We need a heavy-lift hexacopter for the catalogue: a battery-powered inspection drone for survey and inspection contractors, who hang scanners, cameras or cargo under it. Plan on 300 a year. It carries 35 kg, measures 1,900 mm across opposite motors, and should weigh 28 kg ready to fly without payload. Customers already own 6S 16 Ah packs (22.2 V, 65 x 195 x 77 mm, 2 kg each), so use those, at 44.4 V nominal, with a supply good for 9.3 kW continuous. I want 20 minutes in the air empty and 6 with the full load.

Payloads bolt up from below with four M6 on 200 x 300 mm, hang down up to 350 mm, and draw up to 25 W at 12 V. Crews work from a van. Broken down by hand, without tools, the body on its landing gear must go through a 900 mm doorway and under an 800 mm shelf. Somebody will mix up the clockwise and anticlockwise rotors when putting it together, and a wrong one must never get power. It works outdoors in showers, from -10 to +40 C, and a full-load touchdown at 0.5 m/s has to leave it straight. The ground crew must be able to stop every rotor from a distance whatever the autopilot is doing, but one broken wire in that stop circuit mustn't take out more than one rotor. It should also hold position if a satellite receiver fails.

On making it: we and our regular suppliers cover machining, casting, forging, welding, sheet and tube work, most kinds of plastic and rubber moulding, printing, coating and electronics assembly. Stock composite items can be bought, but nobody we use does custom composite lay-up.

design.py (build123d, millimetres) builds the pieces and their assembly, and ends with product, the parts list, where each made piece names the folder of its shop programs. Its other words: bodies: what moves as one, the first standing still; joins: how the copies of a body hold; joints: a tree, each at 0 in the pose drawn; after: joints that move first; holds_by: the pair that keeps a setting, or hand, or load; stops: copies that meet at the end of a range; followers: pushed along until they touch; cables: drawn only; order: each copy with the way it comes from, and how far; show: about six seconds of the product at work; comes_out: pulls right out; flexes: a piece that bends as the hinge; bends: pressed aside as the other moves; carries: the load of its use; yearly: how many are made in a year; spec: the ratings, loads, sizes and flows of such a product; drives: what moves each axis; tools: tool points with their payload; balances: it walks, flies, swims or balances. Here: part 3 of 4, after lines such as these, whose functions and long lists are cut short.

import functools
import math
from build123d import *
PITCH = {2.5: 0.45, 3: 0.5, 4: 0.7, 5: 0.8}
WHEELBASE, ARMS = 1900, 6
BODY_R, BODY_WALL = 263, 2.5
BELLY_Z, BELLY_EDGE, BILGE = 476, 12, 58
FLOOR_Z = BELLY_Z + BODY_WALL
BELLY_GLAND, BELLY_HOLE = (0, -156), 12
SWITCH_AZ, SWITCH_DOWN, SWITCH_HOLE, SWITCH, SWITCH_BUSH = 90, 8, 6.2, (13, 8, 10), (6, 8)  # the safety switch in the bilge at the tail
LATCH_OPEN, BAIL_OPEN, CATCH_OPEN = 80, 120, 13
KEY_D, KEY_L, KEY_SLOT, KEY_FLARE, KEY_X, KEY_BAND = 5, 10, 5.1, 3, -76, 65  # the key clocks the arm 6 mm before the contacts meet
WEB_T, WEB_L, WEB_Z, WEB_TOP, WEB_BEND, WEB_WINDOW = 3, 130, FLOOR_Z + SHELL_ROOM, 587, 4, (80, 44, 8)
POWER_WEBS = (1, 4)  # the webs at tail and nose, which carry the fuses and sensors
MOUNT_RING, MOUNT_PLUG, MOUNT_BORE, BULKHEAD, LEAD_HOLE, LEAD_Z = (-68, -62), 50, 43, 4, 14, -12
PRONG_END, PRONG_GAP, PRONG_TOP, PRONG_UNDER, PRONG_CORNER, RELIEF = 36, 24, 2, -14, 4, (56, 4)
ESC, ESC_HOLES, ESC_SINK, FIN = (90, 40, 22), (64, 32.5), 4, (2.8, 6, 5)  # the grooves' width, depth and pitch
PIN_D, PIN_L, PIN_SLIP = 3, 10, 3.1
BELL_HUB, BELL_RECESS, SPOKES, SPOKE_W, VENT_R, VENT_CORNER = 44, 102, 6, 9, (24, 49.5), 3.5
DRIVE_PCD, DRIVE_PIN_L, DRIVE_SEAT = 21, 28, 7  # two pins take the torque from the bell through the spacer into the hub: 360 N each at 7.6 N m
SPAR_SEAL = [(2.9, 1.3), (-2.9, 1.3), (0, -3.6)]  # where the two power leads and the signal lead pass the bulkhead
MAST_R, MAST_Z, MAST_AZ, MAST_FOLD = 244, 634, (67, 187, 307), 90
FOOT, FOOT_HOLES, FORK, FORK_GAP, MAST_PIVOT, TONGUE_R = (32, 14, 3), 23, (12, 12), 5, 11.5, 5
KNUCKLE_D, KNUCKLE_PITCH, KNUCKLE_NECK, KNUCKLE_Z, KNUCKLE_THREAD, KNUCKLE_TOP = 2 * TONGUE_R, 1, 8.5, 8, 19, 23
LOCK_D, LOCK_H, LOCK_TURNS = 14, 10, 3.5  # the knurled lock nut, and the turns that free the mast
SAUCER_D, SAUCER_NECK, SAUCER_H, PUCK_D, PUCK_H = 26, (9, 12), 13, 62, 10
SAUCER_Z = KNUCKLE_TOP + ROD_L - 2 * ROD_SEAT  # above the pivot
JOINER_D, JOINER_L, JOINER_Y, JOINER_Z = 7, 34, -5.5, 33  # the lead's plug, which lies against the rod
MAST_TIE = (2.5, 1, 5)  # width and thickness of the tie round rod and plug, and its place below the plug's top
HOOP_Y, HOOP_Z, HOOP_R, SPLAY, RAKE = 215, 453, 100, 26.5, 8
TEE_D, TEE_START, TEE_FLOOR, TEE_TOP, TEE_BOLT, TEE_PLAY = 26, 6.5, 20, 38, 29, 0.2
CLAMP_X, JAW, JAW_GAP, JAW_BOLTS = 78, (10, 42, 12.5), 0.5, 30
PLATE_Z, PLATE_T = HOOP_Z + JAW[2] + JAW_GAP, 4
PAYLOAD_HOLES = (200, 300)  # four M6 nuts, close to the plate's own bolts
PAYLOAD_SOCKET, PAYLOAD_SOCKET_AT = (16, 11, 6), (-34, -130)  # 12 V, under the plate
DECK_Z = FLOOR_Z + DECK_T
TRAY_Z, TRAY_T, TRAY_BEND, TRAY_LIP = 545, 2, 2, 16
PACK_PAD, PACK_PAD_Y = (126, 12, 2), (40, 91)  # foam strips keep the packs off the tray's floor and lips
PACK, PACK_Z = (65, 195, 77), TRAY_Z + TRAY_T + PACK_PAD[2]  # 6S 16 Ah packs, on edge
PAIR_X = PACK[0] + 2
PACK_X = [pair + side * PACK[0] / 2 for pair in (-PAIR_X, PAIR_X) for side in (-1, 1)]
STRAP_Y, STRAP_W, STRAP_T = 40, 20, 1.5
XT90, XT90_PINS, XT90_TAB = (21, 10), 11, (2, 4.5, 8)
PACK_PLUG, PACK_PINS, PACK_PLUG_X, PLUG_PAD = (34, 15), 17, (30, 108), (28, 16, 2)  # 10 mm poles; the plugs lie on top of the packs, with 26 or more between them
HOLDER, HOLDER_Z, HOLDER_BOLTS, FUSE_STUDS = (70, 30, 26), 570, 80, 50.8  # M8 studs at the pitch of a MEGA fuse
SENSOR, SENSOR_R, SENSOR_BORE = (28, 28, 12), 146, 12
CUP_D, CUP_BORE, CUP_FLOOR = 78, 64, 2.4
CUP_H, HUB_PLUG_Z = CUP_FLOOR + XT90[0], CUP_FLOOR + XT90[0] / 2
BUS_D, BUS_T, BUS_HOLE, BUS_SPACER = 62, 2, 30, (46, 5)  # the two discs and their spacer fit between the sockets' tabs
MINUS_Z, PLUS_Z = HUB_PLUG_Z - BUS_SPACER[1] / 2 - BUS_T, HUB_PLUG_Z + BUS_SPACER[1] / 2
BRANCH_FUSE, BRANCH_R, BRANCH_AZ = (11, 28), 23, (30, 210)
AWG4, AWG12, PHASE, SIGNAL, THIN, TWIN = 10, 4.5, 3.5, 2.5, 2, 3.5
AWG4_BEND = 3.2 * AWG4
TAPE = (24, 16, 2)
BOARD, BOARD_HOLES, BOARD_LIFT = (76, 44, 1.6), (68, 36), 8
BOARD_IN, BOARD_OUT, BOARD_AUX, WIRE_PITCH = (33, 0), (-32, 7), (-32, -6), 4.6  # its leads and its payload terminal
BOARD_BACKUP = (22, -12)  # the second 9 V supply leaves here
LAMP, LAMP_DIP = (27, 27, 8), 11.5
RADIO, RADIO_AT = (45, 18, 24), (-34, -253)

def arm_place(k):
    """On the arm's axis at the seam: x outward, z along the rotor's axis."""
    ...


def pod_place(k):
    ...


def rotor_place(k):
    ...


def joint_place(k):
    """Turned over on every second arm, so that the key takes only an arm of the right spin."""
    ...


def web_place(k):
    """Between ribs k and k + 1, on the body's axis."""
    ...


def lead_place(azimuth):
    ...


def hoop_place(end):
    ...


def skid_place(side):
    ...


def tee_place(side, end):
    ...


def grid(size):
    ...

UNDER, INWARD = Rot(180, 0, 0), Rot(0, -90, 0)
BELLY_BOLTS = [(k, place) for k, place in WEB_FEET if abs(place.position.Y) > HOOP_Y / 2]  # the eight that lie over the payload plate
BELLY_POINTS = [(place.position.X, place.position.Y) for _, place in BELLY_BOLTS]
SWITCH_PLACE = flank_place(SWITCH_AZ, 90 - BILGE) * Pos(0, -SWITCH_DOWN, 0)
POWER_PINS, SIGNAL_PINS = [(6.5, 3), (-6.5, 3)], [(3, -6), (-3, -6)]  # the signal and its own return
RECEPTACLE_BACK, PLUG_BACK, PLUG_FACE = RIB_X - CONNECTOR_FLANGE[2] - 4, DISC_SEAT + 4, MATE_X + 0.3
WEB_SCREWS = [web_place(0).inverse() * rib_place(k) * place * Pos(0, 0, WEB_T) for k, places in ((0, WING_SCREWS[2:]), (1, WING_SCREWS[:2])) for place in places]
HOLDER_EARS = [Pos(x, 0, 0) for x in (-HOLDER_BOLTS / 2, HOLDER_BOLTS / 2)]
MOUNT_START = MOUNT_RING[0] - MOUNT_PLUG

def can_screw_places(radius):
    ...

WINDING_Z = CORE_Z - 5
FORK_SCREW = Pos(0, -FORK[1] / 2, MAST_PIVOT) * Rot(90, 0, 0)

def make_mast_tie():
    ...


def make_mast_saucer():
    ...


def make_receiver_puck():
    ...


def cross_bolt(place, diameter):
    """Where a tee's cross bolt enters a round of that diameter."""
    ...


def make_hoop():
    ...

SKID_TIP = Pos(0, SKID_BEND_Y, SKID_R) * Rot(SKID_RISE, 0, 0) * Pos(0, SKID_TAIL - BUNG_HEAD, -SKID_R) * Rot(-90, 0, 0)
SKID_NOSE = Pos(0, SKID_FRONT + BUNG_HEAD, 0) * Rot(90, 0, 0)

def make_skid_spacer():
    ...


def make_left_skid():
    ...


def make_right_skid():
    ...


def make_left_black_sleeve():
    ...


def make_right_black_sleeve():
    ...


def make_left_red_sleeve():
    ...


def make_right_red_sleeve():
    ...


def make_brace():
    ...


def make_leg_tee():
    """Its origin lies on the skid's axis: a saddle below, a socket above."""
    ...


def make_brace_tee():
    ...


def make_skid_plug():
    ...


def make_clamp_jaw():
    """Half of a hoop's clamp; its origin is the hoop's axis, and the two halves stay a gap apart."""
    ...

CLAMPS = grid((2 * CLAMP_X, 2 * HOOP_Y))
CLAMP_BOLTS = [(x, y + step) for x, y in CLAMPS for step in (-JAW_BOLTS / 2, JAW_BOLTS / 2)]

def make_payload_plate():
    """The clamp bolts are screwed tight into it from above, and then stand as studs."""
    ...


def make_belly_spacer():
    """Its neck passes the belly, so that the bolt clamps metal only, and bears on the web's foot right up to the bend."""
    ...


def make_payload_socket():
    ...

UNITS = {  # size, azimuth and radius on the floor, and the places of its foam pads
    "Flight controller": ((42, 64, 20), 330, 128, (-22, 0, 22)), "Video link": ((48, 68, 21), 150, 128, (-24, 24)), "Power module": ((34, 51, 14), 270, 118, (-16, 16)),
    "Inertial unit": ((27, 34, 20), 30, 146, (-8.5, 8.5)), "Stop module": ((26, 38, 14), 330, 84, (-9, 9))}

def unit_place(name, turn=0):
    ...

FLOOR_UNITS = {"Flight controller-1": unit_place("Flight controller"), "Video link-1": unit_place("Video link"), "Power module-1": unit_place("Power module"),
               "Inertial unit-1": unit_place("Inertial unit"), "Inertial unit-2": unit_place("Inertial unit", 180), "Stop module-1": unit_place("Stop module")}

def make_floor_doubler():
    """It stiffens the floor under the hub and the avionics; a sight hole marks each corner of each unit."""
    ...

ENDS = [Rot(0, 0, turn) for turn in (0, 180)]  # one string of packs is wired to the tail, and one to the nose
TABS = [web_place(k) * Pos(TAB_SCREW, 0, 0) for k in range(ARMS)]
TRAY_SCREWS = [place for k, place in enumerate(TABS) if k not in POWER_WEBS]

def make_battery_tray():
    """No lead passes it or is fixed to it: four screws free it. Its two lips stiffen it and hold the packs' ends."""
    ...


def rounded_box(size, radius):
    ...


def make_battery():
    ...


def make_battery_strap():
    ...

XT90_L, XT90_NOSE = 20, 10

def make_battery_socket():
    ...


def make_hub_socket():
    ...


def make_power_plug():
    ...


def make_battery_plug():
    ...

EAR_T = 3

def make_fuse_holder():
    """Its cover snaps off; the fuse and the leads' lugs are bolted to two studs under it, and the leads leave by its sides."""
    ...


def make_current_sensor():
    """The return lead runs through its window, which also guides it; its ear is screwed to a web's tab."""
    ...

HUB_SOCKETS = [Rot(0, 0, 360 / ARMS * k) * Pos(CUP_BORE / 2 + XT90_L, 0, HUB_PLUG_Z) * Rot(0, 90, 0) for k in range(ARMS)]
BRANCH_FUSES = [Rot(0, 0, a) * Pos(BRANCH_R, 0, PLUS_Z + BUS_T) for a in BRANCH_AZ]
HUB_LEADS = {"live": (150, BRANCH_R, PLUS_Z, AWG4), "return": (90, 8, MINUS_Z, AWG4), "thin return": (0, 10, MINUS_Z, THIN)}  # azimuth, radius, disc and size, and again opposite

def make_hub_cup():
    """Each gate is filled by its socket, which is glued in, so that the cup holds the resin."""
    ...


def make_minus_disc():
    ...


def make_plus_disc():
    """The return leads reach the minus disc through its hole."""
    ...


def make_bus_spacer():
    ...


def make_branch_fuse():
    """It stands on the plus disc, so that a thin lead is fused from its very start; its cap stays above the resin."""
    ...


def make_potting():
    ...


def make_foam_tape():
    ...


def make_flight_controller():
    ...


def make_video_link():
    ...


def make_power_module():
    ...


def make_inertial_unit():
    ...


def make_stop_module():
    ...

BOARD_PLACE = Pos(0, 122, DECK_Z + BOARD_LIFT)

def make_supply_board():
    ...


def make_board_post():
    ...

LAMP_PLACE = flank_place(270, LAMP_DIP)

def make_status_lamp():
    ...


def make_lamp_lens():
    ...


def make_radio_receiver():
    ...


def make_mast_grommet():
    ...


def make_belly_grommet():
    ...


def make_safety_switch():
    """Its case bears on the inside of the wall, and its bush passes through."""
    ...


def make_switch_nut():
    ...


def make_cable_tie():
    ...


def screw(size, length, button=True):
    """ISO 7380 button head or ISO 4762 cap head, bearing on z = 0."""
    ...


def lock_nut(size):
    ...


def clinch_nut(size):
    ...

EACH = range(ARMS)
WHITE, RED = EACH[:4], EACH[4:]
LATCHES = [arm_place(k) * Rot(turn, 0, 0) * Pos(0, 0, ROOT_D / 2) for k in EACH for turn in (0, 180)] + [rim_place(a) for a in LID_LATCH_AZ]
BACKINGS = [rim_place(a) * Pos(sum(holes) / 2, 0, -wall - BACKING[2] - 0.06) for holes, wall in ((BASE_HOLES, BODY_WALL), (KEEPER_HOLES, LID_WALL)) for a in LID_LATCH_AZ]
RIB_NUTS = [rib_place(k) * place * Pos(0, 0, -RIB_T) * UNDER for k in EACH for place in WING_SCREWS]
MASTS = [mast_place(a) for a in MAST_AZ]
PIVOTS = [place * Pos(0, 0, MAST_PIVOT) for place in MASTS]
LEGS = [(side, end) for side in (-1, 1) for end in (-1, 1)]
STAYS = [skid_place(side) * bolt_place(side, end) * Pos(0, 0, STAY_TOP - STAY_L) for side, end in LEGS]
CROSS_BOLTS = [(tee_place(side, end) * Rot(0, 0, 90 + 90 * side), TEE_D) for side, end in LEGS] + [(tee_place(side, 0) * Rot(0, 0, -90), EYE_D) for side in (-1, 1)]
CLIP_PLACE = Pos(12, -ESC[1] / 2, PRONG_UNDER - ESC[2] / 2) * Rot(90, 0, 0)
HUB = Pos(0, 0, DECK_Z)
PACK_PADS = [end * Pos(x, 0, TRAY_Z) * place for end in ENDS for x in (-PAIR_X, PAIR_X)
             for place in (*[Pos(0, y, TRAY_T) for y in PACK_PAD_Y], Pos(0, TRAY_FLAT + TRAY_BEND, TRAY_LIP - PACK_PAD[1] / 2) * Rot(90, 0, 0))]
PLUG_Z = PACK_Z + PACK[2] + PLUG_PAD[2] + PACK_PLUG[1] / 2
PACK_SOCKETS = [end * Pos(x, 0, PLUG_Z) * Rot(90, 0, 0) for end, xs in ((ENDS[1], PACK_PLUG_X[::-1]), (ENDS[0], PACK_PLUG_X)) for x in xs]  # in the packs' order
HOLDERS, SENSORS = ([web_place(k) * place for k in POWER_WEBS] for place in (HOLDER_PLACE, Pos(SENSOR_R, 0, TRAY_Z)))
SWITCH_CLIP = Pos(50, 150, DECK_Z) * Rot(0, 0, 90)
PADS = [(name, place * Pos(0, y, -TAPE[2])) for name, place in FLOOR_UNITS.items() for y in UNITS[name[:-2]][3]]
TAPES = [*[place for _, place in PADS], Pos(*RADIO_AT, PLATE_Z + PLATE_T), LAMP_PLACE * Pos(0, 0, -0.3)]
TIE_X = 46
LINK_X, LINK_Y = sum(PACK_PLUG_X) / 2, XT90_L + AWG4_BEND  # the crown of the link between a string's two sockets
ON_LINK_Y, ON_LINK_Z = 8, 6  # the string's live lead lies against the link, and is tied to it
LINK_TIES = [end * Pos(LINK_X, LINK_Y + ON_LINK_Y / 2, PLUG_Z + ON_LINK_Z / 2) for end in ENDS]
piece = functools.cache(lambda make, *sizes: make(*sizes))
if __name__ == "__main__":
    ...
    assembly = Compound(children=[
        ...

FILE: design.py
        *[place * Pos(0, 0, JOINER_Z + JOINER_L - MAST_TIE[2]) * piece(make_mast_tie) for place in PIVOTS],  # Mast tie
        *[place * Pos(0, 0, SAUCER_Z) * piece(make_mast_saucer) for place in PIVOTS],  # Mast saucer
        *[place * Pos(0, 0, SAUCER_Z + SAUCER_H) * piece(make_receiver_puck) for place in PIVOTS],  # Receiver puck
        *[lead_place(a) * piece(make_mast_grommet) for a in MAST_AZ],  # Mast grommet
        skid_place(-1) * make_left_skid(),  # Left skid-1
        skid_place(1) * make_right_skid(),  # Right skid-1
        skid_place(-1) * make_left_black_sleeve(),  # Left black sleeve-1
        skid_place(1) * make_right_black_sleeve(),  # Right black sleeve-1
        skid_place(-1) * make_left_red_sleeve(),  # Left red sleeve-1
        skid_place(1) * make_right_red_sleeve(),  # Right red sleeve-1
        *[skid_place(side) * end * piece(make_skid_plug) for side in (-1, 1) for end in (SKID_NOSE, SKID_TIP)],  # Skid plug
        *[tee_place(*leg) * piece(make_leg_tee) for leg in LEGS],  # Leg tee
        *[tee_place(side, 0) * piece(make_brace_tee) for side in (-1, 1)],  # Brace tee
        *[place * piece(make_skid_spacer) for place in STAYS],  # Skid spacer
        *[place * UNDER * piece(screw, 5, 30) for place in STAYS],  # Skid bolt
        *[cross_bolt(place, d) * piece(screw, 4, 35) for place, d in CROSS_BOLTS],  # Cross bolt
        *[cross_bolt(place, -d) * UNDER * piece(lock_nut, 4) for place, d in CROSS_BOLTS],  # Cross nut
        tee_place(-1, 0) * Pos(0, 0, TEE_FLOOR) * Rot(0, 0, 90) * make_brace(),  # Brace-1
        *[hoop_place(end) * piece(make_hoop) for end in (-1, 1)],  # Hoop
        *[Pos(x, y, HOOP_Z) * Rot(turn, 0, 0) * piece(make_clamp_jaw) for turn in (0, 180) for x, y in CLAMPS],  # Clamp jaw
        *[Pos(x, y, PLATE_Z + PLATE_T) * piece(screw, 5, 45) for x, y in CLAMP_BOLTS],  # Clamp bolt

        *[Pos(x, y, HOOP_Z - JAW_GAP - JAW[2]) * UNDER * piece(lock_nut, 5) for x, y in CLAMP_BOLTS],  # Clamp nut
        *[place * Pos(-2.5, 0, 0) * Rot(0, 90, 0) * piece(make_cable_tie) for place in (*[Pos(x, -HOOP_Y, HOOP_Z) for x in (-TIE_X, TIE_X)], *LINK_TIES)],  # Cable tie
        Pos(0, 0, PLATE_Z) * make_payload_plate(),  # Payload plate-1
        *[Pos(x, y, PLATE_Z + PLATE_T) * piece(clinch_nut, 6) for x, y in grid(PAYLOAD_HOLES)],  # Payload nut
        *[Pos(x, y, PLATE_Z + PLATE_T) * piece(make_belly_spacer) for x, y in BELLY_POINTS],  # Belly spacer
        *[Pos(x, y, PLATE_Z) * UNDER * piece(screw, 5, 20) for x, y in BELLY_POINTS],  # Belly bolt
        Pos(*PAYLOAD_SOCKET_AT, PLATE_Z) * make_payload_socket(),  # Payload socket-1
        Pos(*BELLY_GLAND, BELLY_Z) * UNDER * make_belly_grommet(),  # Belly grommet-1
        SWITCH_PLACE * make_safety_switch(),  # Safety switch-1
        SWITCH_PLACE * make_switch_nut(),  # Switch nut-1
        Pos(0, 0, FLOOR_Z) * make_floor_doubler(),  # Floor doubler-1
        Pos(0, 0, TRAY_Z) * make_battery_tray(),  # Battery tray-1
        *[place * Pos(0, 0, TRAY_Z + TRAY_T) * piece(screw, 5, 10) for place in TRAY_SCREWS],  # Tray screw
        *[place * piece(rounded_box, PACK_PAD, 1) for place in PACK_PADS],  # Pack pad
        *[Pos(x, 0, PACK_Z) * piece(make_battery) for x in PACK_X],  # Battery
        *[Pos(x, y, TRAY_Z) * piece(make_battery_strap) for x in (-PAIR_X, PAIR_X) for y in (-STRAP_Y, STRAP_Y)],  # Battery strap
        *[place * Pos(0, -PACK_PLUG[1] / 2, -XT90_L / 2) * Rot(90, 0, 0) * piece(rounded_box, PLUG_PAD, 2) for place in PACK_SOCKETS],  # Plug pad
        *[place * piece(make_battery_socket) for place in PACK_SOCKETS],  # Battery socket
        *[place * piece(make_battery_plug) for place in PACK_SOCKETS],  # Battery plug
        *[place * piece(make_fuse_holder) for place in HOLDERS],  # Fuse holder
        *[place * ear * Pos(0, 0, EAR_T) * piece(screw, 4, 16) for place in HOLDERS for ear in HOLDER_EARS],  # Holder screw
        *[place * ear * Pos(0, 0, -WEB_T) * UNDER * piece(lock_nut, 4) for place in HOLDERS for ear in HOLDER_EARS],  # Holder nut
        *[place * piece(make_current_sensor) for place in SENSORS],  # Current sensor
        *[TABS[k] * Pos(0, 0, TRAY_Z + EAR_T) * piece(screw, 5, 10) for k in POWER_WEBS],  # Sensor screw
        HUB * make_hub_cup(),  # Hub cup-1
        HUB * Pos(0, 0, MINUS_Z) * make_minus_disc(),  # Minus disc-1
        HUB * Pos(0, 0, MINUS_Z + BUS_T) * make_bus_spacer(),  # Bus spacer-1
        HUB * Pos(0, 0, PLUS_Z) * make_plus_disc(),  # Plus disc-1
        *[HUB * place * piece(make_branch_fuse) for place in BRANCH_FUSES],  # Branch fuse
        *[HUB * place * piece(make_hub_socket) for place in HUB_SOCKETS],  # Hub socket
        *[HUB * place * piece(make_power_plug) for place in HUB_SOCKETS],  # Power plug
        HUB * make_potting(),  # Potting-1
        *[place * piece(make_foam_tape) for place in TAPES],  # Foam tape
        unit_place("Flight controller") * make_flight_controller(),  # Flight controller-1
        unit_place("Video link") * make_video_link(),  # Video link-1
        unit_place("Power module") * make_power_module(),  # Power module-1
        *[unit_place("Inertial unit", turn) * piece(make_inertial_unit) for turn in (0, 180)],  # Inertial unit
        unit_place("Stop module") * make_stop_module(),  # Stop module-1
        BOARD_PLACE * make_supply_board(),  # Supply board-1
        *[BOARD_PLACE * Pos(x, y, -BOARD_LIFT) * piece(make_board_post) for x, y in grid(BOARD_HOLES)],  # Board post
        *[BOARD_PLACE * Pos(x, y, BOARD[2]) * piece(screw, 3, 8) for x, y in grid(BOARD_HOLES)],  # Board screw
        TAPES[-1] * Pos(0, 0, TAPE[2]) * make_status_lamp(),  # Status lamp-1
        TAPES[-1] * Pos(0, 0, TAPE[2] + LAMP[2] - 1) * make_lamp_lens(),  # Lamp lens-1
        TAPES[-2] * Pos(0, 0, TAPE[2]) * make_radio_receiver(),  # Radio receiver-1
    ])


def at(place, x=0, y=0, z=0):
    return [round(v, 3) for v in (place * Pos(x, y, z)).position]


def way(place, x=0, y=0, z=1):
    return [round(v, 6) for v in ((place * Pos(x, y, z)).position - place.position).normalized()]


def along(place, x=0, y=0, z=0):
    return [round(v, 3) for v in (place * Pos(x, y, z)).position - place.position]


def copies(name, k, count=1):
    """The copies of a piece that belong to arm, mast or latch k."""
    return [f"{name}-{k * count + n + 1}" for n in range(count)]


def one(name, k):
    return f"{name}-{k + 1}"


def arm_shell(k):
    return one("White arm", k) if k in WHITE else one("Red arm", k - len(WHITE))


def prop_copy(k):
    return one("Propeller CCW" if k % 2 else "Propeller CW", k // 2)


def keeper(n):
    return [one("Latch keeper", n), *copies("Keeper screw", n, 2)]


def hook(n):
    return [one("Latch bail", n), one("Latch keeper", n)]


def unlatched(latches):
    return {f"{name} {n + 1}": angle for n in latches for name, angle in (("catch", CATCH_OPEN), ("latch", LATCH_OPEN), ("bail", BAIL_OPEN))}


def put(names, direction, travel=60):
    return {"put": [names] if isinstance(names, str) else list(names), "from": direction, "travel": travel}


def led(names, *moves):
    return {"put": [names] if isinstance(names, str) else list(names), "path": list(moves)}


WORLD, ABOVE, BELOW = Location(), [0, 0, 1], [0, 0, -1]
LID_LATCHES = range(2 * ARMS, len(LATCHES))
SWITCH_CLIP_COPY = one("Lead clip", ARMS)
RADIO_TAPE, LAMP_TAPE = copies("Foam tape", 0, len(TAPES))[-2:]


def arm_body(k):
    singles = ["Spigot", "Connector plate", "Gasket", "Arm plug", "Spar", "Neck cuff", "Motor mount", "Spar grommet", "Speed controller", "Lead clip", "Motor base", "Stator pin",
               "Stator core", "Stator winding", "Outer spacer"]
    several = {"Plug screw": 2, "Controller screw": 4, "Motor screw": 4, "Bearing outer ring": 2}
    return [arm_shell(k), *[one(name, k) for name in singles], *[c for name, n in several.items() for c in copies(name, k, n)], *keeper(2 * k), *keeper(2 * k + 1)]


def rotor_body(k):
    singles = ["Motor bell", "Motor shaft", "Magnet ring", "Inner spacer", "Thrust collar", "Retainer", "Retainer screw", "Propeller spacer", "Propeller clamp"]
    return [*[one(name, k) for name in singles], prop_copy(k), *copies("Bearing inner ring", k, 2), *copies("Ring screw", k, SPOKES), *copies("Drive pin", k, 2),
            *copies("Propeller washer", k, 4), *copies("Propeller screw", k, 4)]


def foot_nuts(k):
    return [one("Foot nut", n) for n, (web, _) in enumerate(BELLY_BOLTS) if web == k]


def arm_joins(k):
    # Spar, spigot, mount and shell are bonded in one jig, which takes the arm by its key and its plug's window, sets the rotor's axis and centres the pod's mouth on it
    pairs = [("Key pin", "Socket", "press"), ("Stub bead", "Socket", "glue"), ("Tab nut", "Web", "press"), ("Web", "Rib", "glue"), ("Connector plate", "Spigot", "glue"), ("Gasket", "Spigot", "glue"), ("Spar", "Spigot", "glue"),
             ("Motor mount", "Spar", "glue"), ("Neck cuff", "Spar", "glue"), ("Spar grommet", "Motor mount", "press"), ("Lead clip", "Speed controller", "glue"),
             ("Stator pin", "Motor base", "press"), ("Stator core", "Motor base", "glue"), ("Motor shaft", "Motor bell", "press"),
             ("Retainer screw", "Motor shaft", "glue"),  # medium threadlocker, which every screw that passes metal only has
             ("Power plug", "Hub socket", "press")]  # it holds by its sprung poles
    return [*[[one(a, k), one(b, k), how] for a, b, how in pairs], [one("Web", k), one("Rib", (k + 1) % ARMS), "glue"], [one("Stub bead", k), "Body-1", "glue"],
            [one("Spigot", k), arm_shell(k), "glue"], *[[c, one("Socket", k), "press"] for c in copies("Socket pin", k, 2)],
            *[[c, one("Motor bell", k), "press"] for c in copies("Drive pin", k, 2)], *[[c, one("Motor bell", k), "glue"] for c in copies("Propeller screw", k, 4)],  # medium threadlocker
            *[[c, one("Rib", k), "press"] for c in copies("Rib nut", k, 4)], *[[c, one("Web", k), "press"] for c in foot_nuts(k)],
            *[[c, one("Motor base", k), "press"] for c in copies("Bearing outer ring", k, 2)],
            *[[one("Hub socket", k), name, how] for name, how in (("Minus disc-1", "solder"), ("Plus disc-1", "solder"), ("Hub cup-1", "glue"))]]


def socket_steps(k):
    arm = arm_place(k)
    socket = [{"put": [one("Socket", k)]}, put(one("Key pin", k), way(joint_place(k), 1, 0, 0), 15), put(copies("Socket pin", k, 2), way(arm, -1, 0, 0), 15),
              {"put": [one("Stub bead", k)], "in_place": "poured"}]
    rib = [{"put": [one("Rib", k)]}, *[put(one("Rib nut", n), way(RIB_NUTS[n]), 10) for n in range(4 * k, 4 * k + 4)]]
    return [{"group": f"socket {k + 1}", "steps": socket}, put(f"@socket {k + 1}", way(arm, 1, 0, 0), 130),
            {"group": f"rib {k + 1}", "steps": rib}, led(f"@rib {k + 1}", along(arm, -90), [0, 0, 220]), led(copies("Socket screw", k, 6), along(arm, -90), [0, 0, 220])]


def web_steps(k):
    web = [{"put": [one("Web", k)]}, put(one("Tab nut", k), BELOW, 10), put(foot_nuts(k), ABOVE, 10)]
    if k in POWER_WEBS:
        n = POWER_WEBS.index(k)
        web += [put(one("Current sensor", n), ABOVE, 20), put(one("Sensor screw", n), ABOVE, 20), put(one("Fuse holder", n), way(HOLDERS[n], 0, 1, 0), 40),
                put(copies("Holder screw", n, 2), way(HOLDERS[n]), 30), put(copies("Holder nut", n, 2), way(HOLDERS[n], 0, 0, -1), 15)]
    return [{"group": f"web {k + 1}", "steps": web}, led(f"@web {k + 1}", along(web_place(k), -70, 0, 40), [0, 0, 220]),
            led(copies("Web screw", k, 4), along(web_place(k) * WEB_SCREWS[0], 0, 0, 60), [0, 0, 220])]


def receptacle_steps(k):
    return [led(names, along(arm_place(k), -60), [0, 0, 160]) for names in ([one("Arm receptacle", k), *copies("Float bush", k, 2)], copies("Receptacle screw", k, 2))]


def keeper_steps(n):
    return [put(keeper(n)[0], way(LATCHES[n]), 15), put(keeper(n)[1:], way(LATCHES[n]), 15)]


def arm_steps(k):
    arm = arm_place(k)
    up, down, outward, inward = way(arm), way(arm, 0, 0, -1), way(arm, 1, 0, 0), way(arm, -1, 0, 0)
    outer, inner = copies("Bearing outer ring", k, 2), copies("Bearing inner ring", k, 2)
    bell = [{"put": [one("Motor bell", k)]}, put(one("Motor shaft", k), up), put(one("Magnet ring", k), down, 40), put(one("Thrust collar", k), down, 50),
            put(copies("Drive pin", k, 2), up, 20),
            *[put(c, way(rotor_place(k) * place), 15) for c, place in zip(copies("Ring screw", k, SPOKES), can_screw_places(0))]]
    motor = [{"put": [one("Motor base", k)]}, put([outer[1], inner[1]], down, 45), put([one("Outer spacer", k), one("Inner spacer", k)], down, 40), put([outer[0], inner[0]], down, 20),
             put(one("Stator pin", k), up, 40), put([one("Stator core", k), one("Stator winding", k)], up, 40), {"group": f"bell {k + 1}", "steps": bell}, put(f"@bell {k + 1}", up),
             put(one("Retainer", k), down, 10), put(one("Retainer screw", k), down, 20)]
    controller = [{"put": [one("Speed controller", k)]}, put(one("Lead clip", k), way(arm, 0, -1, 0), 10)]
    steps = [{"put": [one("Spigot", k)]}, put(one("Connector plate", k), inward, 40), put(one("Spar", k), outward, 120), put(one("Neck cuff", k), outward, 70),
             put(one("Motor mount", k), outward), put(arm_shell(k), outward, 700), put(one("Gasket", k), inward, 110),
             *keeper_steps(2 * k), *keeper_steps(2 * k + 1), put(one("Arm plug", k), inward, 40), put(copies("Plug screw", k, 2), inward, 35),
             led(one("Spar grommet", k), along(arm, 50), along(arm, 0, 0, 70)),  # it slides down the plug's three leads
             {"group": f"motor {k + 1}", "steps": motor}, put(f"@motor {k + 1}", up), put(copies("Motor screw", k, 4), down, 55),
             {"group": f"controller {k + 1}", "steps": controller}, put(f"@controller {k + 1}", down, 30),  # the phase leads are plugged and clipped below the window
             put(copies("Controller screw", k, 4), down, 35)]
    return [{"group": f"arm {k + 1}", "steps": steps}, put(f"@arm {k + 1}", outward, 120)]


def latch_steps(n):
    unit = [one(name, n) for name in ("Latch base", "Latch lever", "Latch bail", "Latch catch")]
    return [led(unit, along(LATCHES[n], 3), along(LATCHES[n], 0, 0, 20)), put(copies("Latch screw", n, 2), way(LATCHES[n]), 20)]


def prop_steps(k):
    up = way(arm_place(k))
    return [put(one("Propeller spacer", k), up, 40), put(prop_copy(k), up, 40), put(one("Propeller clamp", k), up, 20), put(copies("Propeller washer", k, 4), up, 20),
            put(copies("Propeller screw", k, 4), up)]


def mast_steps(j):
    # The saucer is bonded in a jig that turns the puck's arrow to the nose
    mast = [{"put": [one("Mast knuckle", j)]}, put(one("Mast nut", j), ABOVE, 25), put(one("Mast rod", j), ABOVE, 20), put(one("Mast saucer", j), ABOVE, 20),
            put(one("Receiver puck", j), ABOVE, 20), put(one("Lead plug", j), way(MASTS[j], 0, -1, 0), 40), {"put": [one("Mast tie", j)], "in_place": "tied"}]
    return [put(one("Mast base", j), ABOVE, 20), put(copies("Foot screw", j, 2), ABOVE, 25), {"group": f"mast {j + 1}", "steps": mast}, put(f"@mast {j + 1}", ABOVE, 30),
            put(one("Pivot screw", j), way(MASTS[j] * FORK_SCREW), 20), put(one("Mast grommet", j), way(lead_place(MAST_AZ[j])), 10)]


def skid_bolt_steps(n):
    return [put(one(name, n), way(STAYS[n], 0, 0, -1), 45) for name in ("Skid spacer", "Skid bolt")]


def skid_steps(side):
    hand, n = ("Left", 0) if side < 0 else ("Right", 1)
    steps = [{"put": [f"{hand} skid-1"]}, put(one("Skid plug", 2 * n), [0, -1, 0], 20), put(one("Skid plug", 2 * n + 1), way(SKID_TIP), 20),
             {"put": [f"{hand} red sleeve-1"], "along": f"{hand} skid-1"}, put(one("Brace tee", n), [0, -1, 0], 360), put(f"{hand} black sleeve-1", [0, -1, 0], 360)]
    return [{"group": f"{hand.lower()} skid", "steps": steps}]


def cross_bolt_steps(n):
    return [put(one("Cross bolt", n), way(CROSS_BOLTS[n][0], 1, 0, 0), 45), put(one("Cross nut", n), way(CROSS_BOLTS[n][0], -1, 0, 0), 15)]


def hoop_steps(n):
    steps = [{"put": [one("Hoop", n)]}]
    for leg in (n, n + 2):
        steps += [put(one("Leg tee", leg), way(tee_place(*LEGS[leg]), 0, 0, -1), 30), *cross_bolt_steps(leg)]
    return [{"group": f"hoop {n + 1}", "steps": steps}, put(f"@hoop {n + 1}", way(hoop_place(1)), 40),
            *skid_bolt_steps(n), *skid_bolt_steps(n + 2)]


PLATE_STEPS = [{"put": ["Payload plate-1"]}, put(copies("Payload nut", 0, 4), ABOVE, 10), put(copies("Clamp bolt", 0, 8), ABOVE), put("Payload socket-1", BELOW, 15)]
GEAR_STEPS = [
    {"put": ["Brace-1"]}, *skid_steps(-1), put("@left skid", [-1, 0, 0], 30), *skid_steps(1), put("@right skid", [1, 0, 0], 30), *cross_bolt_steps(4), *cross_bolt_steps(5),
    *hoop_steps(0), *hoop_steps(1), {"put": copies("Cable tie", 0, 2), "in_place": "tied"}, put(copies("Clamp jaw", 0, 4), ABOVE, 20),
    {"group": "plate", "steps": PLATE_STEPS}, put("@plate", ABOVE), put(copies("Clamp jaw", 1, 4), BELOW, 35), put(copies("Clamp nut", 0, 8), BELOW, 25)]
BUS_STEPS = [  # every tab and lead is soldered in the open, before the cup goes round them
    {"put": ["Minus disc-1"]}, put("Bus spacer-1", ABOVE, 10), put("Plus disc-1", ABOVE, 10), *[put(one("Hub socket", k), way(HUB_SOCKETS[k]), 30) for k in EACH],
    put(copies("Branch fuse", 0, 2), ABOVE, 20)]
HUB_STEPS = [{"put": ["Hub cup-1"]}, {"group": "bus", "steps": BUS_STEPS}, put("@bus", ABOVE, 30), {"put": ["Potting-1"], "in_place": "poured"}]
LID_STEPS = [
    {"put": ["Lid-1"]}, *[put(one("Backing plate", n), way(BACKINGS[n], 0, 0, -1), 50) for n in (2, 3)], put("Lid ring-1", BELOW, 20),
    *[step for n in LID_LATCHES for step in keeper_steps(n)]]
ORDER = [
    {"put": ["Body-1"]},
    *[led(one("Backing plate", n), along(BACKINGS[n], 0, 0, -90), [0, 0, 120]) for n in (0, 1)],
    *[led(one("Nut plate", j), [0, 0, -30], along(MASTS[j], -110), [0, 0, 90]) for j in range(3)],
    led("Safety switch-1", along(SWITCH_PLACE, 0, 0, -110), [0, 0, 150]), put("Switch nut-1", way(SWITCH_PLACE), 20), put(copies("Belly spacer", 0, len(BELLY_BOLTS)), BELOW, 15),
    put("Floor doubler-1", ABOVE, 200), put("Belly grommet-1", BELOW, 15),
    # A fixture with six dummy spigots and pins for the belly bolts holds the sockets while the ring is screwed up and the beads cure
    *[step for steps in (socket_steps, web_steps, receptacle_steps) for k in EACH for step in steps(k)],
    {"group": "gear", "steps": GEAR_STEPS}, put("@gear", BELOW, 30), put(copies("Belly bolt", 0, len(BELLY_BOLTS)), BELOW, 30),
    {"group": "hub", "steps": HUB_STEPS}, put("@hub", ABOVE, 200), *[led(one("Power plug", k), along(HUB_SOCKETS[k], 0, 0, 20), [0, 0, 190]) for k in EACH],
    put(copies("Foam tape", 0, len(PADS)), ABOVE, 200), put([name for name in FLOOR_UNITS if name != "Power module-1"], ABOVE, 200),
    put([*copies("Board post", 0, 4), SWITCH_CLIP_COPY], ABOVE, 200),
    *[led(name, [0, 0, 25], [0, inward, 0], [0, 0, 180]) for name, inward in (("Power module-1", 10), ("Supply board-1", -20))],
    put(copies("Board screw", 0, 4), ABOVE, 200), put(RADIO_TAPE, [0, -1, 0], 30), put("Radio receiver-1", [0, -1, 0], 30),
    put(LAMP_TAPE, way(LAMP_PLACE), 20), put(["Status lamp-1", "Lamp lens-1"], way(LAMP_PLACE), 20),
    put("Battery tray-1", ABOVE, 130), put(copies("Tray screw", 0, len(TRAY_SCREWS)), ABOVE, 130), put(copies("Pack pad", 0, len(PACK_PADS)), ABOVE, 130),
    *[put(one("Battery", n), ABOVE, 130) for n in range(4)], {"put": copies("Battery strap", 0, 4), "in_place": "tied"}, put(copies("Plug pad", 0, 4), ABOVE, 50),
    put(copies("Battery socket", 0, 4), ABOVE, 50), *[led(one("Battery plug", n), along(PACK_SOCKETS[n], 0, 0, 15), [0, 0, 50]) for n in range(4)],
    {"put": copies("Cable tie", 1, 2), "in_place": "tied"},
    put("Lid seal-1", ABOVE, 20), {"group": "lid", "steps": LID_STEPS}, put("@lid", ABOVE, 30), *[step for n in LID_LATCHES for step in latch_steps(n)],
    *[step for j in range(3) for step in mast_steps(j)],
    # Each red arm goes on before the white one opposite and comes off after it, so that the weight stays over the skids
    *[step for k in (4, 1, 5, 2, 0, 3) for step in arm_steps(k) + latch_steps(2 * k) + latch_steps(2 * k + 1)],
    *[step for k in EACH for step in prop_steps(k)]]

# Rails
#   44.4 V (50.4 V full), 210 A in hover with 35 kg, 415 A at full throttle and 480 A for seconds on full packs: two strings of two 6S 16 Ah packs, each pack on a 250 A anti-spark plug;
#     each string has 4 AWG leads to the copper discs of the hub, a current sensor round its return, and in its live lead a 350 A fuse against short circuits,
#     which works at 69% at most, and at 60% if one string has to hover alone
#   44.4 V, six times: 35 A in that hover (3000 rpm, 107 N, 4.2 N m), 69 A at full throttle (3750 rpm, 167 N), 80 A on full packs (4000 rpm, 190 N):
#     hub socket, 12 AWG pair, arm connector, 12 AWG pair, speed controller, three phase leads, stator
#   12 V, 3 A: the supply board, from a 3 A fuse in the hub; it feeds the video link and, by a twin lead through the belly grommet, the payload socket under the plate
#   9 V, 3 A: the power module, from a 3 A fuse in the hub; it feeds the lamp, the stop module and the flight controller, and through that the inertial units, pucks, sensors and radio receiver
#   9 V, 2 A: a second converter on the supply board, behind that board's fuse; it backs up the flight controller, and through its unswitched output the stop module
# Signals: six twisted pairs, PWM and return, from the flight controller to the stop module, and from there through each arm connector to its controller's opto-coupler;
#   CAN leads to pucks and inertial units; a lead from each current sensor; S.BUS from the radio receiver
# Stop: the stop module has a normally closed contact of its own in each of the six pairs. It opens them all, whatever the flight controller does, and the controllers stop:
#   from a safe distance by its own radio and stop button, or on the ground, with the rotors at rest, while both poles of the safety switch at the tail are closed.
#   In flight the switch is open and carries nothing, so a broken lead, one shorted pole or the loss of the module's supply stops no motor.
#   A lost control link makes the aircraft land. The battery plugs isolate; there is no contactor, and the rotors have no brake or encoder.
# The leads end in keyed plugs at the avionics and in bullet plugs at the stators, and are drawn without them
LIVE, RETURN = "red silicone", "black silicone"


def point(body, place, spot, heading):
    return [body, at(place, *spot), way(place, *heading)]


def cable(diameter, finish, *points):
    return {"d": diameter, "finish": finish, "through": list(points)}


def unit_port(name, x, y, leaving=True):
    """A plug on the top of a unit."""
    return point("frame", FLOOR_UNITS[name], (x, y, UNITS[name[:-2]][0][2]), (0, 0, 1 if leaving else -1))


def round_hub(azimuth, radius, z, sense):
    """On a circle round the hub, anticlockwise for sense 1."""
    return point("frame", Rot(0, 0, azimuth), (radius, 0, z), (0, sense, 0))


def signal_cables(k):
    """From the flight controller to the stop module, and on round the hub to the arm's receptacle."""
    azimuth, home = 360 / ARMS * k, UNITS["Stop module"][1]
    sense, passed = (1, k) if k < ARMS / 2 else (-1, ARMS - 1 - k)
    lane, flat = sense * (15 - 6 * passed), Rot(0, 0, azimuth)
    ways = [round_hub(home + sense * 360 / ARMS * (n + 0.8), 74 - 9 * passed, 514, sense) for n in range(passed)]
    return [cable(SIGNAL, "orange plastic", unit_port("Flight controller-1", -16, lane), point("frame", FLOOR_UNITS["Stop module-1"], (18, lane, 29), (-1, 0, 0)),
                  unit_port("Stop module-1", 8, lane, False)),
            cable(SIGNAL, "orange plastic", unit_port("Stop module-1", -8, lane), *ways, point("frame", flat, (112, 0, 514), (1, 0, 0)), point("frame", flat, (165, 0, 522), (1, 0, 0.5)),
                  point("frame", arm_place(k), (RECEPTACLE_BACK, 0, SIGNAL_PINS[0][1]), (1, 0, 0)))]


def arm_cables(k):
    body, arm, pod, flat, out = f"arm {k + 1}", arm_place(k), pod_place(k), Rot(0, 0, 360 / ARMS * k), (1, 0, 0)
    esc_z, hub_z, leads = PRONG_UNDER - 5, DECK_Z + HUB_PLUG_Z, signal_cables(k)
    inside = lambda y, z, gy, gz, ey: [point(body, arm, (PLUG_BACK, y, z), out), *[point(body, pod, (x, gy, LEAD_Z + gz), out) for x in (MOUNT_START, MOUNT_RING[1] + 2)],
                                       point(body, pod, (-ESC[0] / 2, ey, esc_z + gz + 2), (1, 0, -0.4))]
    for (y, z), seal, pole, finish in zip(POWER_PINS, SPAR_SEAL, (1, -1), (LIVE, RETURN)):
        leads += [cable(AWG12, finish, point("frame", flat, (CUP_BORE / 2 + 2 * XT90_L, 0, hub_z + pole * XT90_PINS / 2), out), point("frame", flat, (112, y, hub_z + 2), (1, 0, 0.2)),
                        point("frame", flat, (162, y, 532), (1, 0, 0.9)), point("frame", arm, (RECEPTACLE_BACK, y, z), out)),
                  cable(AWG12, finish, *inside(y, z, *seal, seal[0]))]
    leads.append(cable(SIGNAL, "orange plastic", *inside(0, SIGNAL_PINS[0][1], *SPAR_SEAL[2], 0)))
    clip = lambda x, n: point(body, pod * CLIP_PLACE, (x, -n * PHASE, 1.75 + PHASE / 2), (-1, 0, 0))
    return leads + [cable(PHASE, RETURN, point(body, pod, (ESC[0] / 2, 9 + 5 * n, esc_z), out), point(body, pod, (60 + 2.5 * n, 2.5 * n - 7, esc_z - 3 - 2 * n), (0, -1, -0.3)),
                          clip(32, n), clip(-6, n),
                          point(body, pod, (-15 - 4 * n, -42 + 1.5 * n, -12), (0, 0, 1)), point(body, pod, (-15 - 4 * n, -42 + 1.5 * n, WINDING_Z), (0, 0, 1))) for n in (-1, 0, 1)]


def hub_lead(place, name, heading):
    """Through the resin onto its disc, or up from it."""
    azimuth, radius, disc, _ = HUB_LEADS[name]
    return [point("frame", place * HUB * Rot(0, 0, azimuth), (radius, 0, z), (0, 0, heading)) for z in (disc + BUS_T, CUP_H)][::heading]


def string_cables(n):
    """Two packs in series. Their sockets are on flying leads, which swing aside for a change of packs: the live one runs to the fuse, and the return through the sensor.
    The live one follows the link back and crosses the return, so that the string's field cancels at the compasses in the pucks."""
    place, pin, bend, (near, far), pack_end = ENDS[n], PACK_PINS / 2, AWG4_BEND, PACK_PLUG_X, PACK[1] / 2
    down, aft, fore = (0, 0, -1), (0, 1, 0), (0, -1, 0)
    spot = lambda x, y, z, heading: point("frame", place, (x, y, z), heading)
    socket = lambda x, heading=aft: spot(x, XT90_L, PLUG_Z, heading)
    stud = lambda side: point("frame", HOLDERS[n], (side * FUSE_STUDS / 2, side * HOLDER[1] / 2, HOLDER[2] / 2), (0, -1, 0))
    leads = [cable(AWG4, finish, spot(pack + side * pin, -pack_end, PLUG_Z - 2 * bend, fore), spot(pack + side * pin, -pack_end - bend, PLUG_Z - bend, (0, 0, 1)),
                   spot(pack + side * pin, -pack_end, PLUG_Z, aft), spot(x + side * pin, -XT90_L, PLUG_Z, aft))
             for pack, x in zip(PACK_X[2:], PACK_PLUG_X) for side, finish in ((1, LIVE), (-1, RETURN))]
    over_hub = DECK_Z + CUP_H + bend
    to_controller = [[spot(40, 128, 526, (1, -0.8, 0)), spot(118, 30, 528, (0.4, -1, 0))], [spot(-40, 148, 530, (-1, -0.3, 0)), spot(-112, 104, 530, (-0.6, -1, 0))]][n]
    return leads + [
        cable(AWG4, LIVE, socket(near + pin), spot(LINK_X, LINK_Y, PLUG_Z, (1, 0, 0)), socket(far - pin, fore)),
        cable(AWG4, LIVE, socket(far + pin), spot(LINK_X, LINK_Y + ON_LINK_Y, PLUG_Z + ON_LINK_Z, (-1, 0, 0)), spot(34, 64, PLUG_Z + AWG4 + 1, (-1, 0.4, 0)),
              spot(-12, 122, PLUG_Z - 6, aft), stud(1)),
        cable(AWG4, LIVE, stud(-1), spot(-FUSE_STUDS / 2, 142, 519, fore), spot(-20, 12 + bend, over_hub - 1, fore), *hub_lead(place, "live", -1)),
        cable(AWG4, RETURN, socket(near - pin), spot(36, 126, PLUG_Z, (-0.8, 1, 0)), spot(0, SENSOR_R, PLUG_Z - bend - 6, down), spot(0, SENSOR_R, TRAY_Z + 3, down),
              spot(0, SENSOR_R - bend, TRAY_Z + 3 - bend, fore), spot(0, 8 + bend, over_hub - 1, fore), *hub_lead(place, "return", -1)),
        cable(SIGNAL, "black rubber", spot((1 - 2 * n) * 10, SENSOR_R - 8, TRAY_Z, down), *to_controller, unit_port("Flight controller-1", 6, 14 - 28 * n, False))]


def mast_cables(j, unit):
    body, pivot, lead, flat, down = f"mast {j + 1}", PIVOTS[j], lead_place(MAST_AZ[j]), Rot(0, 0, MAST_AZ[j] - 7), (0, 0, -1)
    return [cable(SIGNAL, "black rubber", point(body, pivot, (0, -23, SAUCER_Z + SAUCER_H), (0, 0.2, -1)), point(body, pivot, (0, -4.6, 100), down),
                  point(body, pivot, (0, JOINER_Y, JOINER_Z + JOINER_L), down)),
            cable(SIGNAL, "black rubber", point(body, pivot, (0, JOINER_Y, JOINER_Z), (0, -0.8, -1)), point("frame", lead, (0, 0, 4), down), point("frame", lead, (0, 0, -6), down),
                  point("frame", flat, (198, -16, 608), (-1, -0.3, -0.7)), point("frame", flat, (180, -24, 556), down), point("frame", flat, (172, -27, 536), (-1, -0.5, -0.8)), unit_port(unit, 6, 0, False))]

def floor_cables():
    world = lambda spot, heading: point("frame", WORLD, spot, heading)
    board = lambda spot, pole, heading: point("frame", BOARD_PLACE, (spot[0], spot[1] + WIRE_PITCH / 2 * pole, BOARD[2]), (0, 0, heading))
    belly = lambda x, y=-1.6: [world((x, BELLY_GLAND[1] + y, BELLY_Z + z), (0, 0, 1)) for z in (-12, 8)]
    leads = []
    for pole, finish in ((1, LIVE), (-1, RETURN)):
        starts = ([[point("frame", HUB * place, (BRANCH_FUSE[0] / 2, 0, 14), (1, 0, 0))] for place in BRANCH_FUSES] if pole > 0
                  else [[*hub_lead(end, "thin return", 1), point("frame", end * HUB, (28, 0, CUP_H + 14), (1, 0.2, 0))] for end in ENDS])
        leads += [cable(THIN, finish, *starts[0], world((62, 52, 516 - 2 * pole), (0, 1, 0)), world((44, 100 + 2 * pole, 510 - 2 * pole), (-0.4, 1, 0)), board(BOARD_IN, pole, -1)),
                  cable(THIN, finish, *starts[1], world((-62, -52, 516 - 2 * pole), (0, -1, 0)), world((-32, -100, 514 - 2 * pole), (1, -0.8, 0)), unit_port("Power module-1", 2 * pole, -12, False)),
                  cable(THIN, finish, board(BOARD_OUT, pole, 1), world((-70, 104 + 2 * pole, 512), (-1, -0.8, 0)), unit_port("Video link-1", 12 + 2 * pole, -26, False))]
    for name, x, y, over in (("Power module-1", 16, -26, (70, -112, 522)), ("Inertial unit-1", 16, 26, (142, 12, 534)), ("Inertial unit-2", -4, -26, (-10, -72, 536)), ("Video link-1", -4, 26, (0, 2, 540))):
        start, end = unit_port(name, -8, 8 if name != "Video link-1" else -14), unit_port("Flight controller-1", x, y, False)
        leads.append(cable(SIGNAL, "black rubber", start, world(over, (end[1][0] - start[1][0], end[1][1] - start[1][1], 0)), end))
    for pole in (1, -1):  # a pair from each pole of the safety switch
        clip = lambda x: point("frame", SWITCH_CLIP, (x, -2 * pole, 3.5), (-1, 0, 0))
        leads.append(cable(SIGNAL, "dark red plastic", point("frame", SWITCH_PLACE, (-3 * pole, 0, -BODY_WALL - SWITCH[2] - 5), (0, 0, -1)), world((26 + 2 * pole, 194, 522), (0.5, -1, -0.3)),
                           clip(8), clip(-8), world((64 + 2 * pole, 100, 484), (0.5, -1, 0)), world((112 + 2 * pole, 0, 484), (0, -1, 0)), world((100 + 2 * pole, -26, 508), (-0.7, -0.4, 0.6)),
                           unit_port("Stop module-1", 2 * pole, 16, False)))
    return leads + [
        cable(SIGNAL, "black rubber", unit_port("Power module-1", -8, 20), world((42, -84, 510), (1, 1, 0)), unit_port("Stop module-1", 0, -16, False)),
        cable(SIGNAL, "black rubber", point("frame", BOARD_PLACE, (*BOARD_BACKUP, BOARD[2]), (0, 0, 1)), world((48, 112, 533), (1, -0.8, 0)), world((126, 25, 533), (0.2, -1, 0)),
              unit_port("Flight controller-1", 16, 14, False)),
        cable(THIN, "black rubber", unit_port("Flight controller-1", -16, 0), point("frame", FLOOR_UNITS["Stop module-1"], (18, 0, 29), (-1, 0, 0)), unit_port("Stop module-1", 8, 0, False)),
        cable(TWIN, "black rubber", point("frame", Pos(*PAYLOAD_SOCKET_AT, PLATE_Z), (PAYLOAD_SOCKET[0] / 2, 0, -PAYLOAD_SOCKET[2] / 2), (1, 0, -0.3)), world((-4, -138, 450), (0.5, -1, -0.2)),
              *belly(0, 1.7), world((-22, -146, 508), (-1, 0.4, 0)), world((-76, -44, 508), (-0.4, 1, 0)), world((-74, 46, 508), (0.4, 1, 0)), world((-58, 104, 505), (0.3, 1, -0.3)),
              point("frame", BOARD_PLACE, (BOARD_AUX[0] - 5, BOARD_AUX[1], BOARD[2] + 5), (1, 0, 0))),
        cable(SIGNAL, "black rubber", point("frame", TAPES[-1], (0, -LAMP[1] / 2, TAPE[2] + 4), (0, -1, 0)), world((16, -266, PLATE_Z), (0.1, 0, -1)),
              world((12, -HOOP_Y - 8, HOOP_Z - 16), (-0.2, 1, 0)), *belly(1.6), world((8, -146, 508), (0.3, 1, 0.2)), unit_port("Power module-1", 8, 14, False)),
        cable(SIGNAL, "dark red plastic", point("frame", TAPES[-2], (-RADIO[0] / 2, 0, RADIO[2] - 4), (-1, 0, -0.4)), world((-84, -255, PLATE_Z), (-0.1, 0, -1)),
              world((-46, -HOOP_Y - 12, HOOP_Z - 14), (1, 0.5, 0)), *belly(-1.6), world((30, -150, 514), (1, 0.2, 0)), world((105, -118, 520), (0.6, 1, 0)), unit_port("Flight controller-1", 16, -12, False))]


def made(folder, material, finish, **more):
    return {"folder": folder, "material": material, "finish": finish, **more}


def bought(name, finish, material, grams, **more):
    return {"bought": name, "finish": finish, "material": material, "grams": grams, **more}


def tapped(size, *holes):
    """Threads of one size as (place, depth) holes."""
    return [{"male": False, "d": size, "pitch": PITCH[size], "from": at(place), "to": at(place, 0, 0, -depth)} for place, depth in holes]


ALU, SHEET, LAMINATE = "aluminium 6061-T6", "aluminium 5052-H32", "phenolic laminate"
BLACK, SILVER, BLUE, CARBON = "#1a1a1c anodised aluminium", "aluminium", "#2038d8 anodised aluminium", "#1c1c1e plastic"
LATCH, RECEPTACLE = "stainless over-centre draw latch 50 mm with spring wire bail and safety catch", "floating blind-mate receptacle, 2 poles 90 A and 2 signal"
STATOR, LAMP_UNIT = "frameless outrunner stator 105 x 18, 36 slots, 100 rpm/V, 50 V 80 A", "status lamp module 9 V 3 W"
FULL_SPEED, KT = 3750 * 6, 0.095  # degrees a second, with its propeller on 44.4 V; N m an ampere
THRUST, BUSH_THREAD = 200, {"d": SWITCH_BUSH[0], "pitch": 0.75}

product = {
    "name": "Heavy-lift hexacopter, 1900 mm",
    "yearly": 300,
    "pieces": {
        "Body": made("body", "PA6", "white paint", inside="#2a2a2c plastic"),
        "Lid": made("lid", "ABS", "white paint"),
        "White arm": made("arm", "PC", "white paint"),
        "Red arm": made("arm", "PC", "#e81c14 paint"),
        "Rib": made("rib", SHEET, BLACK),
        "Web": made("web", SHEET, BLACK),
        "Floor doubler": made("floor_doubler", "PA6", CARBON),
        "Battery tray": made("battery_tray", SHEET, BLACK),
        "Connector plate": made("connector_plate", ALU, BLACK),
        "Lid ring": made("lid_ring", LAMINATE, "#a8c090 plastic"),
        "Foam tape": made("foam_tape", "foam", "light grey foam"),
        "Gasket": made("gasket", "foam", "light grey foam"),
        "Neck cuff": made("neck_cuff", "foam", "#26282a foam"),
        "Socket": made("socket", ALU, SILVER),
        "Spigot": made("spigot", ALU, SILVER),
        "Backing plate": made("backing_plate", ALU, SILVER),
        "Nut plate": made("nut_plate", ALU, SILVER),
        "Motor mount": made("motor_mount", ALU, BLACK),
        "Motor base": made("motor_base", ALU, BLACK),
        "Motor bell": made("motor_bell", "aluminium 7075-T6", BLACK),
        "Motor shaft": made("motor_shaft", "stainless steel 420", "stainless steel"),
        "Inner spacer": made("inner_spacer", ALU, SILVER),
        "Outer spacer": made("outer_spacer", ALU, SILVER),
        "Thrust collar": made("thrust_collar", ALU, SILVER),
        "Retainer": made("retainer", "stainless steel 303", "stainless steel"),
        "Propeller spacer": made("prop_spacer", ALU, "polished aluminium"),
        "Propeller clamp": made("prop_clamp", ALU, BLACK),
        "Mast base": made("mast_base", ALU, BLUE),
        "Mast knuckle": made("mast_knuckle", ALU, BLUE, threads=[{"male": True, "d": KNUCKLE_D, "pitch": KNUCKLE_PITCH, "from": [0, 0, KNUCKLE_THREAD], "to": [0, 0, TONGUE_R - 1]}]),
        "Mast nut": made("mast_nut", ALU, BLUE, threads=[{"male": False, "d": KNUCKLE_D, "pitch": KNUCKLE_PITCH, "from": [0, 0, LOCK_H], "to": [0, 0, 0]}]),
        "Mast rod": made("mast_rod", ALU, BLACK),
        "Mast saucer": made("mast_saucer", ALU, BLUE),
        "Hoop": made("hoop", ALU, SILVER),
        "Left skid": made("left_skid", ALU, SILVER),
        "Right skid": made("right_skid", ALU, SILVER),
        "Brace": made("brace", ALU, SILVER),
        "Leg tee": made("leg_tee", ALU, BLACK),
        "Brace tee": made("brace_tee", ALU, BLACK),
        "Skid spacer": made("skid_spacer", ALU, SILVER),
        "Skid plug": made("skid_plug", "phenolic laminate", "black plastic"),
        "Left black sleeve": made("left_black_sleeve", "foam", "#26282a foam"),
        "Right black sleeve": made("right_black_sleeve", "foam", "#26282a foam"),
        "Left red sleeve": made("left_red_sleeve", "foam", "#d02820 foam"),
        "Right red sleeve": made("right_red_sleeve", "foam", "#d02820 foam"),
        "Clamp jaw": made("clamp_jaw", ALU, BLACK),
        "Payload plate": made("payload_plate", ALU, BLACK),  # soft enough for clinch nuts
        "Belly spacer": made("belly_spacer", ALU, BLACK),
        "Bus spacer": made("bus_spacer", LAMINATE, CARBON),
        "Hub cup": made("hub_cup", "phenolic laminate", "black plastic"),
        "Minus disc": made("minus_disc", "copper", "copper"),
        "Plus disc": made("plus_disc", "copper", "copper"),
        "Supply board": made("supply_board", "FR4", "green"),
        "Propeller CW": bought("carbon propeller 34 x 11.5, clockwise, balanced, drilled for two drive pins between its screws", "black plastic", "carbon fibre", 190),
        "Propeller CCW": bought("carbon propeller 34 x 11.5, anticlockwise, balanced, drilled for two drive pins in line with its screws", "black plastic", "carbon fibre", 190),
        "Spar": bought("roll-wrapped carbon tube 50 x 47, cut to length", CARBON, "carbon fibre", 226),
        "Stub bead": bought("polyurethane adhesive sealant", "white rubber", "rubber", 4),
        "Lid seal": bought("self-adhesive hollow D seal 9 x 6, EPDM sponge", "black rubber", "rubber EPDM", 20),
        "Stator core": bought(STATOR, "dark grey steel", "electrical steel", 400),
        "Stator winding": bought(STATOR, "copper", "copper", 200),
        "Magnet ring": bought("frameless outrunner rotor 118 x 32, 42 magnets", "blackened steel", "steel", 230),
        "Bearing inner ring": {"bought": "BEARING 6001"},
        "Bearing outer ring": {"bought": "BEARING 6001"},
        "Speed controller": bought("speed controller 12S 50 V 80 A, sealed, opto input", BLACK, "aluminium", 110),
        "Arm receptacle": bought(RECEPTACLE, "yellow plastic", "PA6", 24),
        "Float bush": bought(RECEPTACLE, "stainless steel", "stainless steel 303", 0.5),
        "Arm plug": bought("blind-mate plug with potted leads, 2 poles 90 A and 2 signal", "yellow plastic", "PA6", 18),
        "Hub socket": bought("XT90 socket 90 A with solder tabs", "yellow plastic", "PA6", 8),
        "Battery socket": bought("anti-spark in-line socket, two 10 mm poles, 250 A", "yellow plastic", "PA6", 26),
        "Pack pad": bought("self-adhesive firm foam strip 12 x 2, cut to length", "#26282a foam", "foam", 0.5),
        "Plug pad": bought("self-adhesive hook-and-loop pad 28 x 16", "black fabric", "fabric", 0.4),
        "Payload socket": bought("XT30 socket 15 A", "yellow plastic", "PA6", 2),
        "Battery plug": bought("anti-spark battery plug, two 10 mm poles, 250 A", "yellow plastic", "PA6", 26),
        "Fuse holder": bought("covered MEGA holder with bolt-down fuse 70 V 350 A", "black plastic", "PA6", 95),
        "Current sensor": bought("Hall current sensor 400 A with a 12 mm window", "black plastic", "PA6", 24),
        "Branch fuse": bought("upright holder with sand-filled fuse 5 x 20, 125 V DC 3 A", "black plastic", "PA6", 4),
        "Safety switch": bought("sealed locking toggle switch, 2 poles, 3 A, M6 bush", "black plastic", "PA6", 5, threads=[{"male": True, **BUSH_THREAD, "from": [0, 0, 5], "to": [0, 0, -1]}]),
        "Switch nut": bought("panel nut M6 x 0.75", "stainless steel", "stainless steel 304", 0.4, threads=[{"male": False, **BUSH_THREAD, "from": [0, 0, 2], "to": [0, 0, 0]}]),
        "Power plug": bought("XT90 plug 90 A", "yellow plastic", "PA6", 7),
        "Potting": bought("epoxy potting resin", "#20262e plastic", "resin", 50),
        "Battery": bought("lithium polymer battery 6S 22.2 V 16 Ah 25C with protection and thermistor", "#30343c plastic", "lithium polymer", 2000),
        "Battery strap": bought("hook-and-loop strap 20 x 500", "red fabric", "fabric", 8, flexible=True),
        "Flight controller": bought("flight controller 9 V 4 W, two supply inputs with diodes, unswitched supply output", SILVER, "aluminium", 66),
        "Stop module": bought("flight termination module 9 V 1 W, six normally closed channels, own 868 MHz receiver, two supply inputs with diodes and fuses", "red plastic", "ABS", 22),
        "Inertial unit": bought("inertial unit 9 V 1 W", SILVER, "aluminium", 40),
        "Power module": bought("power module 50 V to 9 V 3 A with fuse", SILVER, "aluminium", 45),
        "Video link": bought("video link air unit 12 V 8 W", SILVER, "aluminium", 70),
        "Receiver puck": bought("satellite receiver and compass 9 V 1 W", "white plastic", "ABS", 45),
        "Status lamp": bought(LAMP_UNIT, "white plastic", "ABS", 12),
        "Lamp lens": bought(LAMP_UNIT, "#b8bcc0 plastic", "PC", 1),
        "Radio receiver": bought("radio receiver, 16 channels, 9 V 1 W", "black plastic", "ABS", 18),
        "Board post": bought("adhesive board post M3 x 8", "white plastic", "PA6", 0.4, threads=tapped(3, (Pos(0, 0, BOARD_LIFT), BOARD_LIFT - 0.8))),
        "Mast grommet": bought("split grommet for a 7 mm hole and a 2.5 mm lead", "black rubber", "rubber", 0.3),
        "Spar grommet": bought("three-hole sealing grommet for a 14 mm hole, leads 4.5, 4.5 and 2.5", "black rubber", "rubber EPDM", 1),
        "Lead clip": bought("adhesive flat cable clip", "black plastic", "PA6", 0.7),
        "Lead plug": bought("in-line plug, 4 poles, in a clip-on sleeve", "black rubber", "PA6", 2),
        "Belly grommet": bought("grommet for a 12 mm hole", "black rubber", "rubber", 0.6),
        "Cable tie": bought("cable tie 5 x 100", "black plastic", "PA6", 0.6, flexible=True),
        "Mast tie": bought("cable tie 2.5 x 60", "black plastic", "PA6", 0.2, flexible=True),
        "Propeller washer": bought("conical spring washer DIN 6796 M4, captive on its screw", "black zinc steel", "spring steel", 0.4),
        "Latch base": bought(LATCH, "stainless steel", "stainless steel 304", 4.7),
        "Latch lever": bought(LATCH, "stainless steel", "stainless steel 304", 5),
        "Latch bail": bought(LATCH, "stainless steel", "stainless spring steel 301", 2.2, flexible=True),
        "Latch catch": bought(LATCH, "stainless steel", "stainless spring steel 301", 0.5, flexible=True),
        "Latch keeper": bought("stainless keeper for the draw latch", "stainless steel", "stainless steel 304", 4),
        "Key pin": {"bought": f"ISO2338 {KEY_D}x{KEY_L}"},
        "Stator pin": {"bought": f"ISO2338 {PIN_D}x{PIN_L}"},
        "Socket pin": {"bought": f"ISO2338 {PIN_D}x{PIN_L}"},
        "Drive pin": {"bought": f"ISO2338 {PIN_D}x{DRIVE_PIN_L}", "finish": "stainless steel"},
        **{name: {"bought": size, "finish": "stainless steel"} for name, size in {
            "Latch screw": "ISO7380 M3x10", "Keeper screw": "ISO7380 M3x8", "Controller screw": "ISO4762 M3x25", "Board screw": "ISO7380 M3x8", "Foot screw": "ISO7380 M3x10",
            "Pivot screw": "ISO4762 M3x12", "Motor screw": "ISO7380 M4x20", "Ring screw": "ISO7380 M2.5x8", "Retainer screw": "ISO7380 M5x12", "Socket screw": "ISO4762 M4x12",
            "Web screw": "ISO7380 M5x10", "Receptacle screw": "ISO7380 M3x8", "Plug screw": "ISO7380 M3x6", "Skid bolt": "ISO7380 M5x30", "Cross bolt": "ISO7380 M4x35",
            "Cross nut": "ISO10511 M4", "Belly bolt": "ISO7380 M5x20", "Tray screw": "ISO7380 M5x10", "Sensor screw": "ISO7380 M5x10", "Holder screw": "ISO7380 M4x16", "Holder nut": "ISO10511 M4",
            "Rib nut": "CLINCH M5", "Tab nut": "CLINCH M5", "Foot nut": "CLINCH M5", "Payload nut": "CLINCH M6"}.items()},
        **{name: {"bought": size, "finish": "black zinc steel"} for name, size in {"Propeller screw": "ISO4762 M4x50", "Clamp bolt": "ISO7380 M5x45", "Clamp nut": "ISO7040 M5"}.items()},
    },
    "bodies": {
        "frame": ["Body-1"],
        **{f"arm {k + 1}": arm_body(k) for k in EACH},
        **{f"rotor {k + 1}": rotor_body(k) for k in EACH},
        **{f"{name} {n + 1}": [one(part, n)] for name, part in (("catch", "Latch catch"), ("latch", "Latch lever"), ("bail", "Latch bail")) for n in range(len(LATCHES))},
        **{f"mast {j + 1}": [one(name, j) for name in ("Mast knuckle", "Mast rod", "Mast saucer", "Receiver puck", "Lead plug", "Mast tie")] for j in range(3)},
        **{f"mast nut {j + 1}": [one("Mast nut", j)] for j in range(3)},
        "lid": ["Lid-1", "Lid ring-1", *copies("Backing plate", 1, 2), *[c for n in LID_LATCHES for c in keeper(n)]],
    },
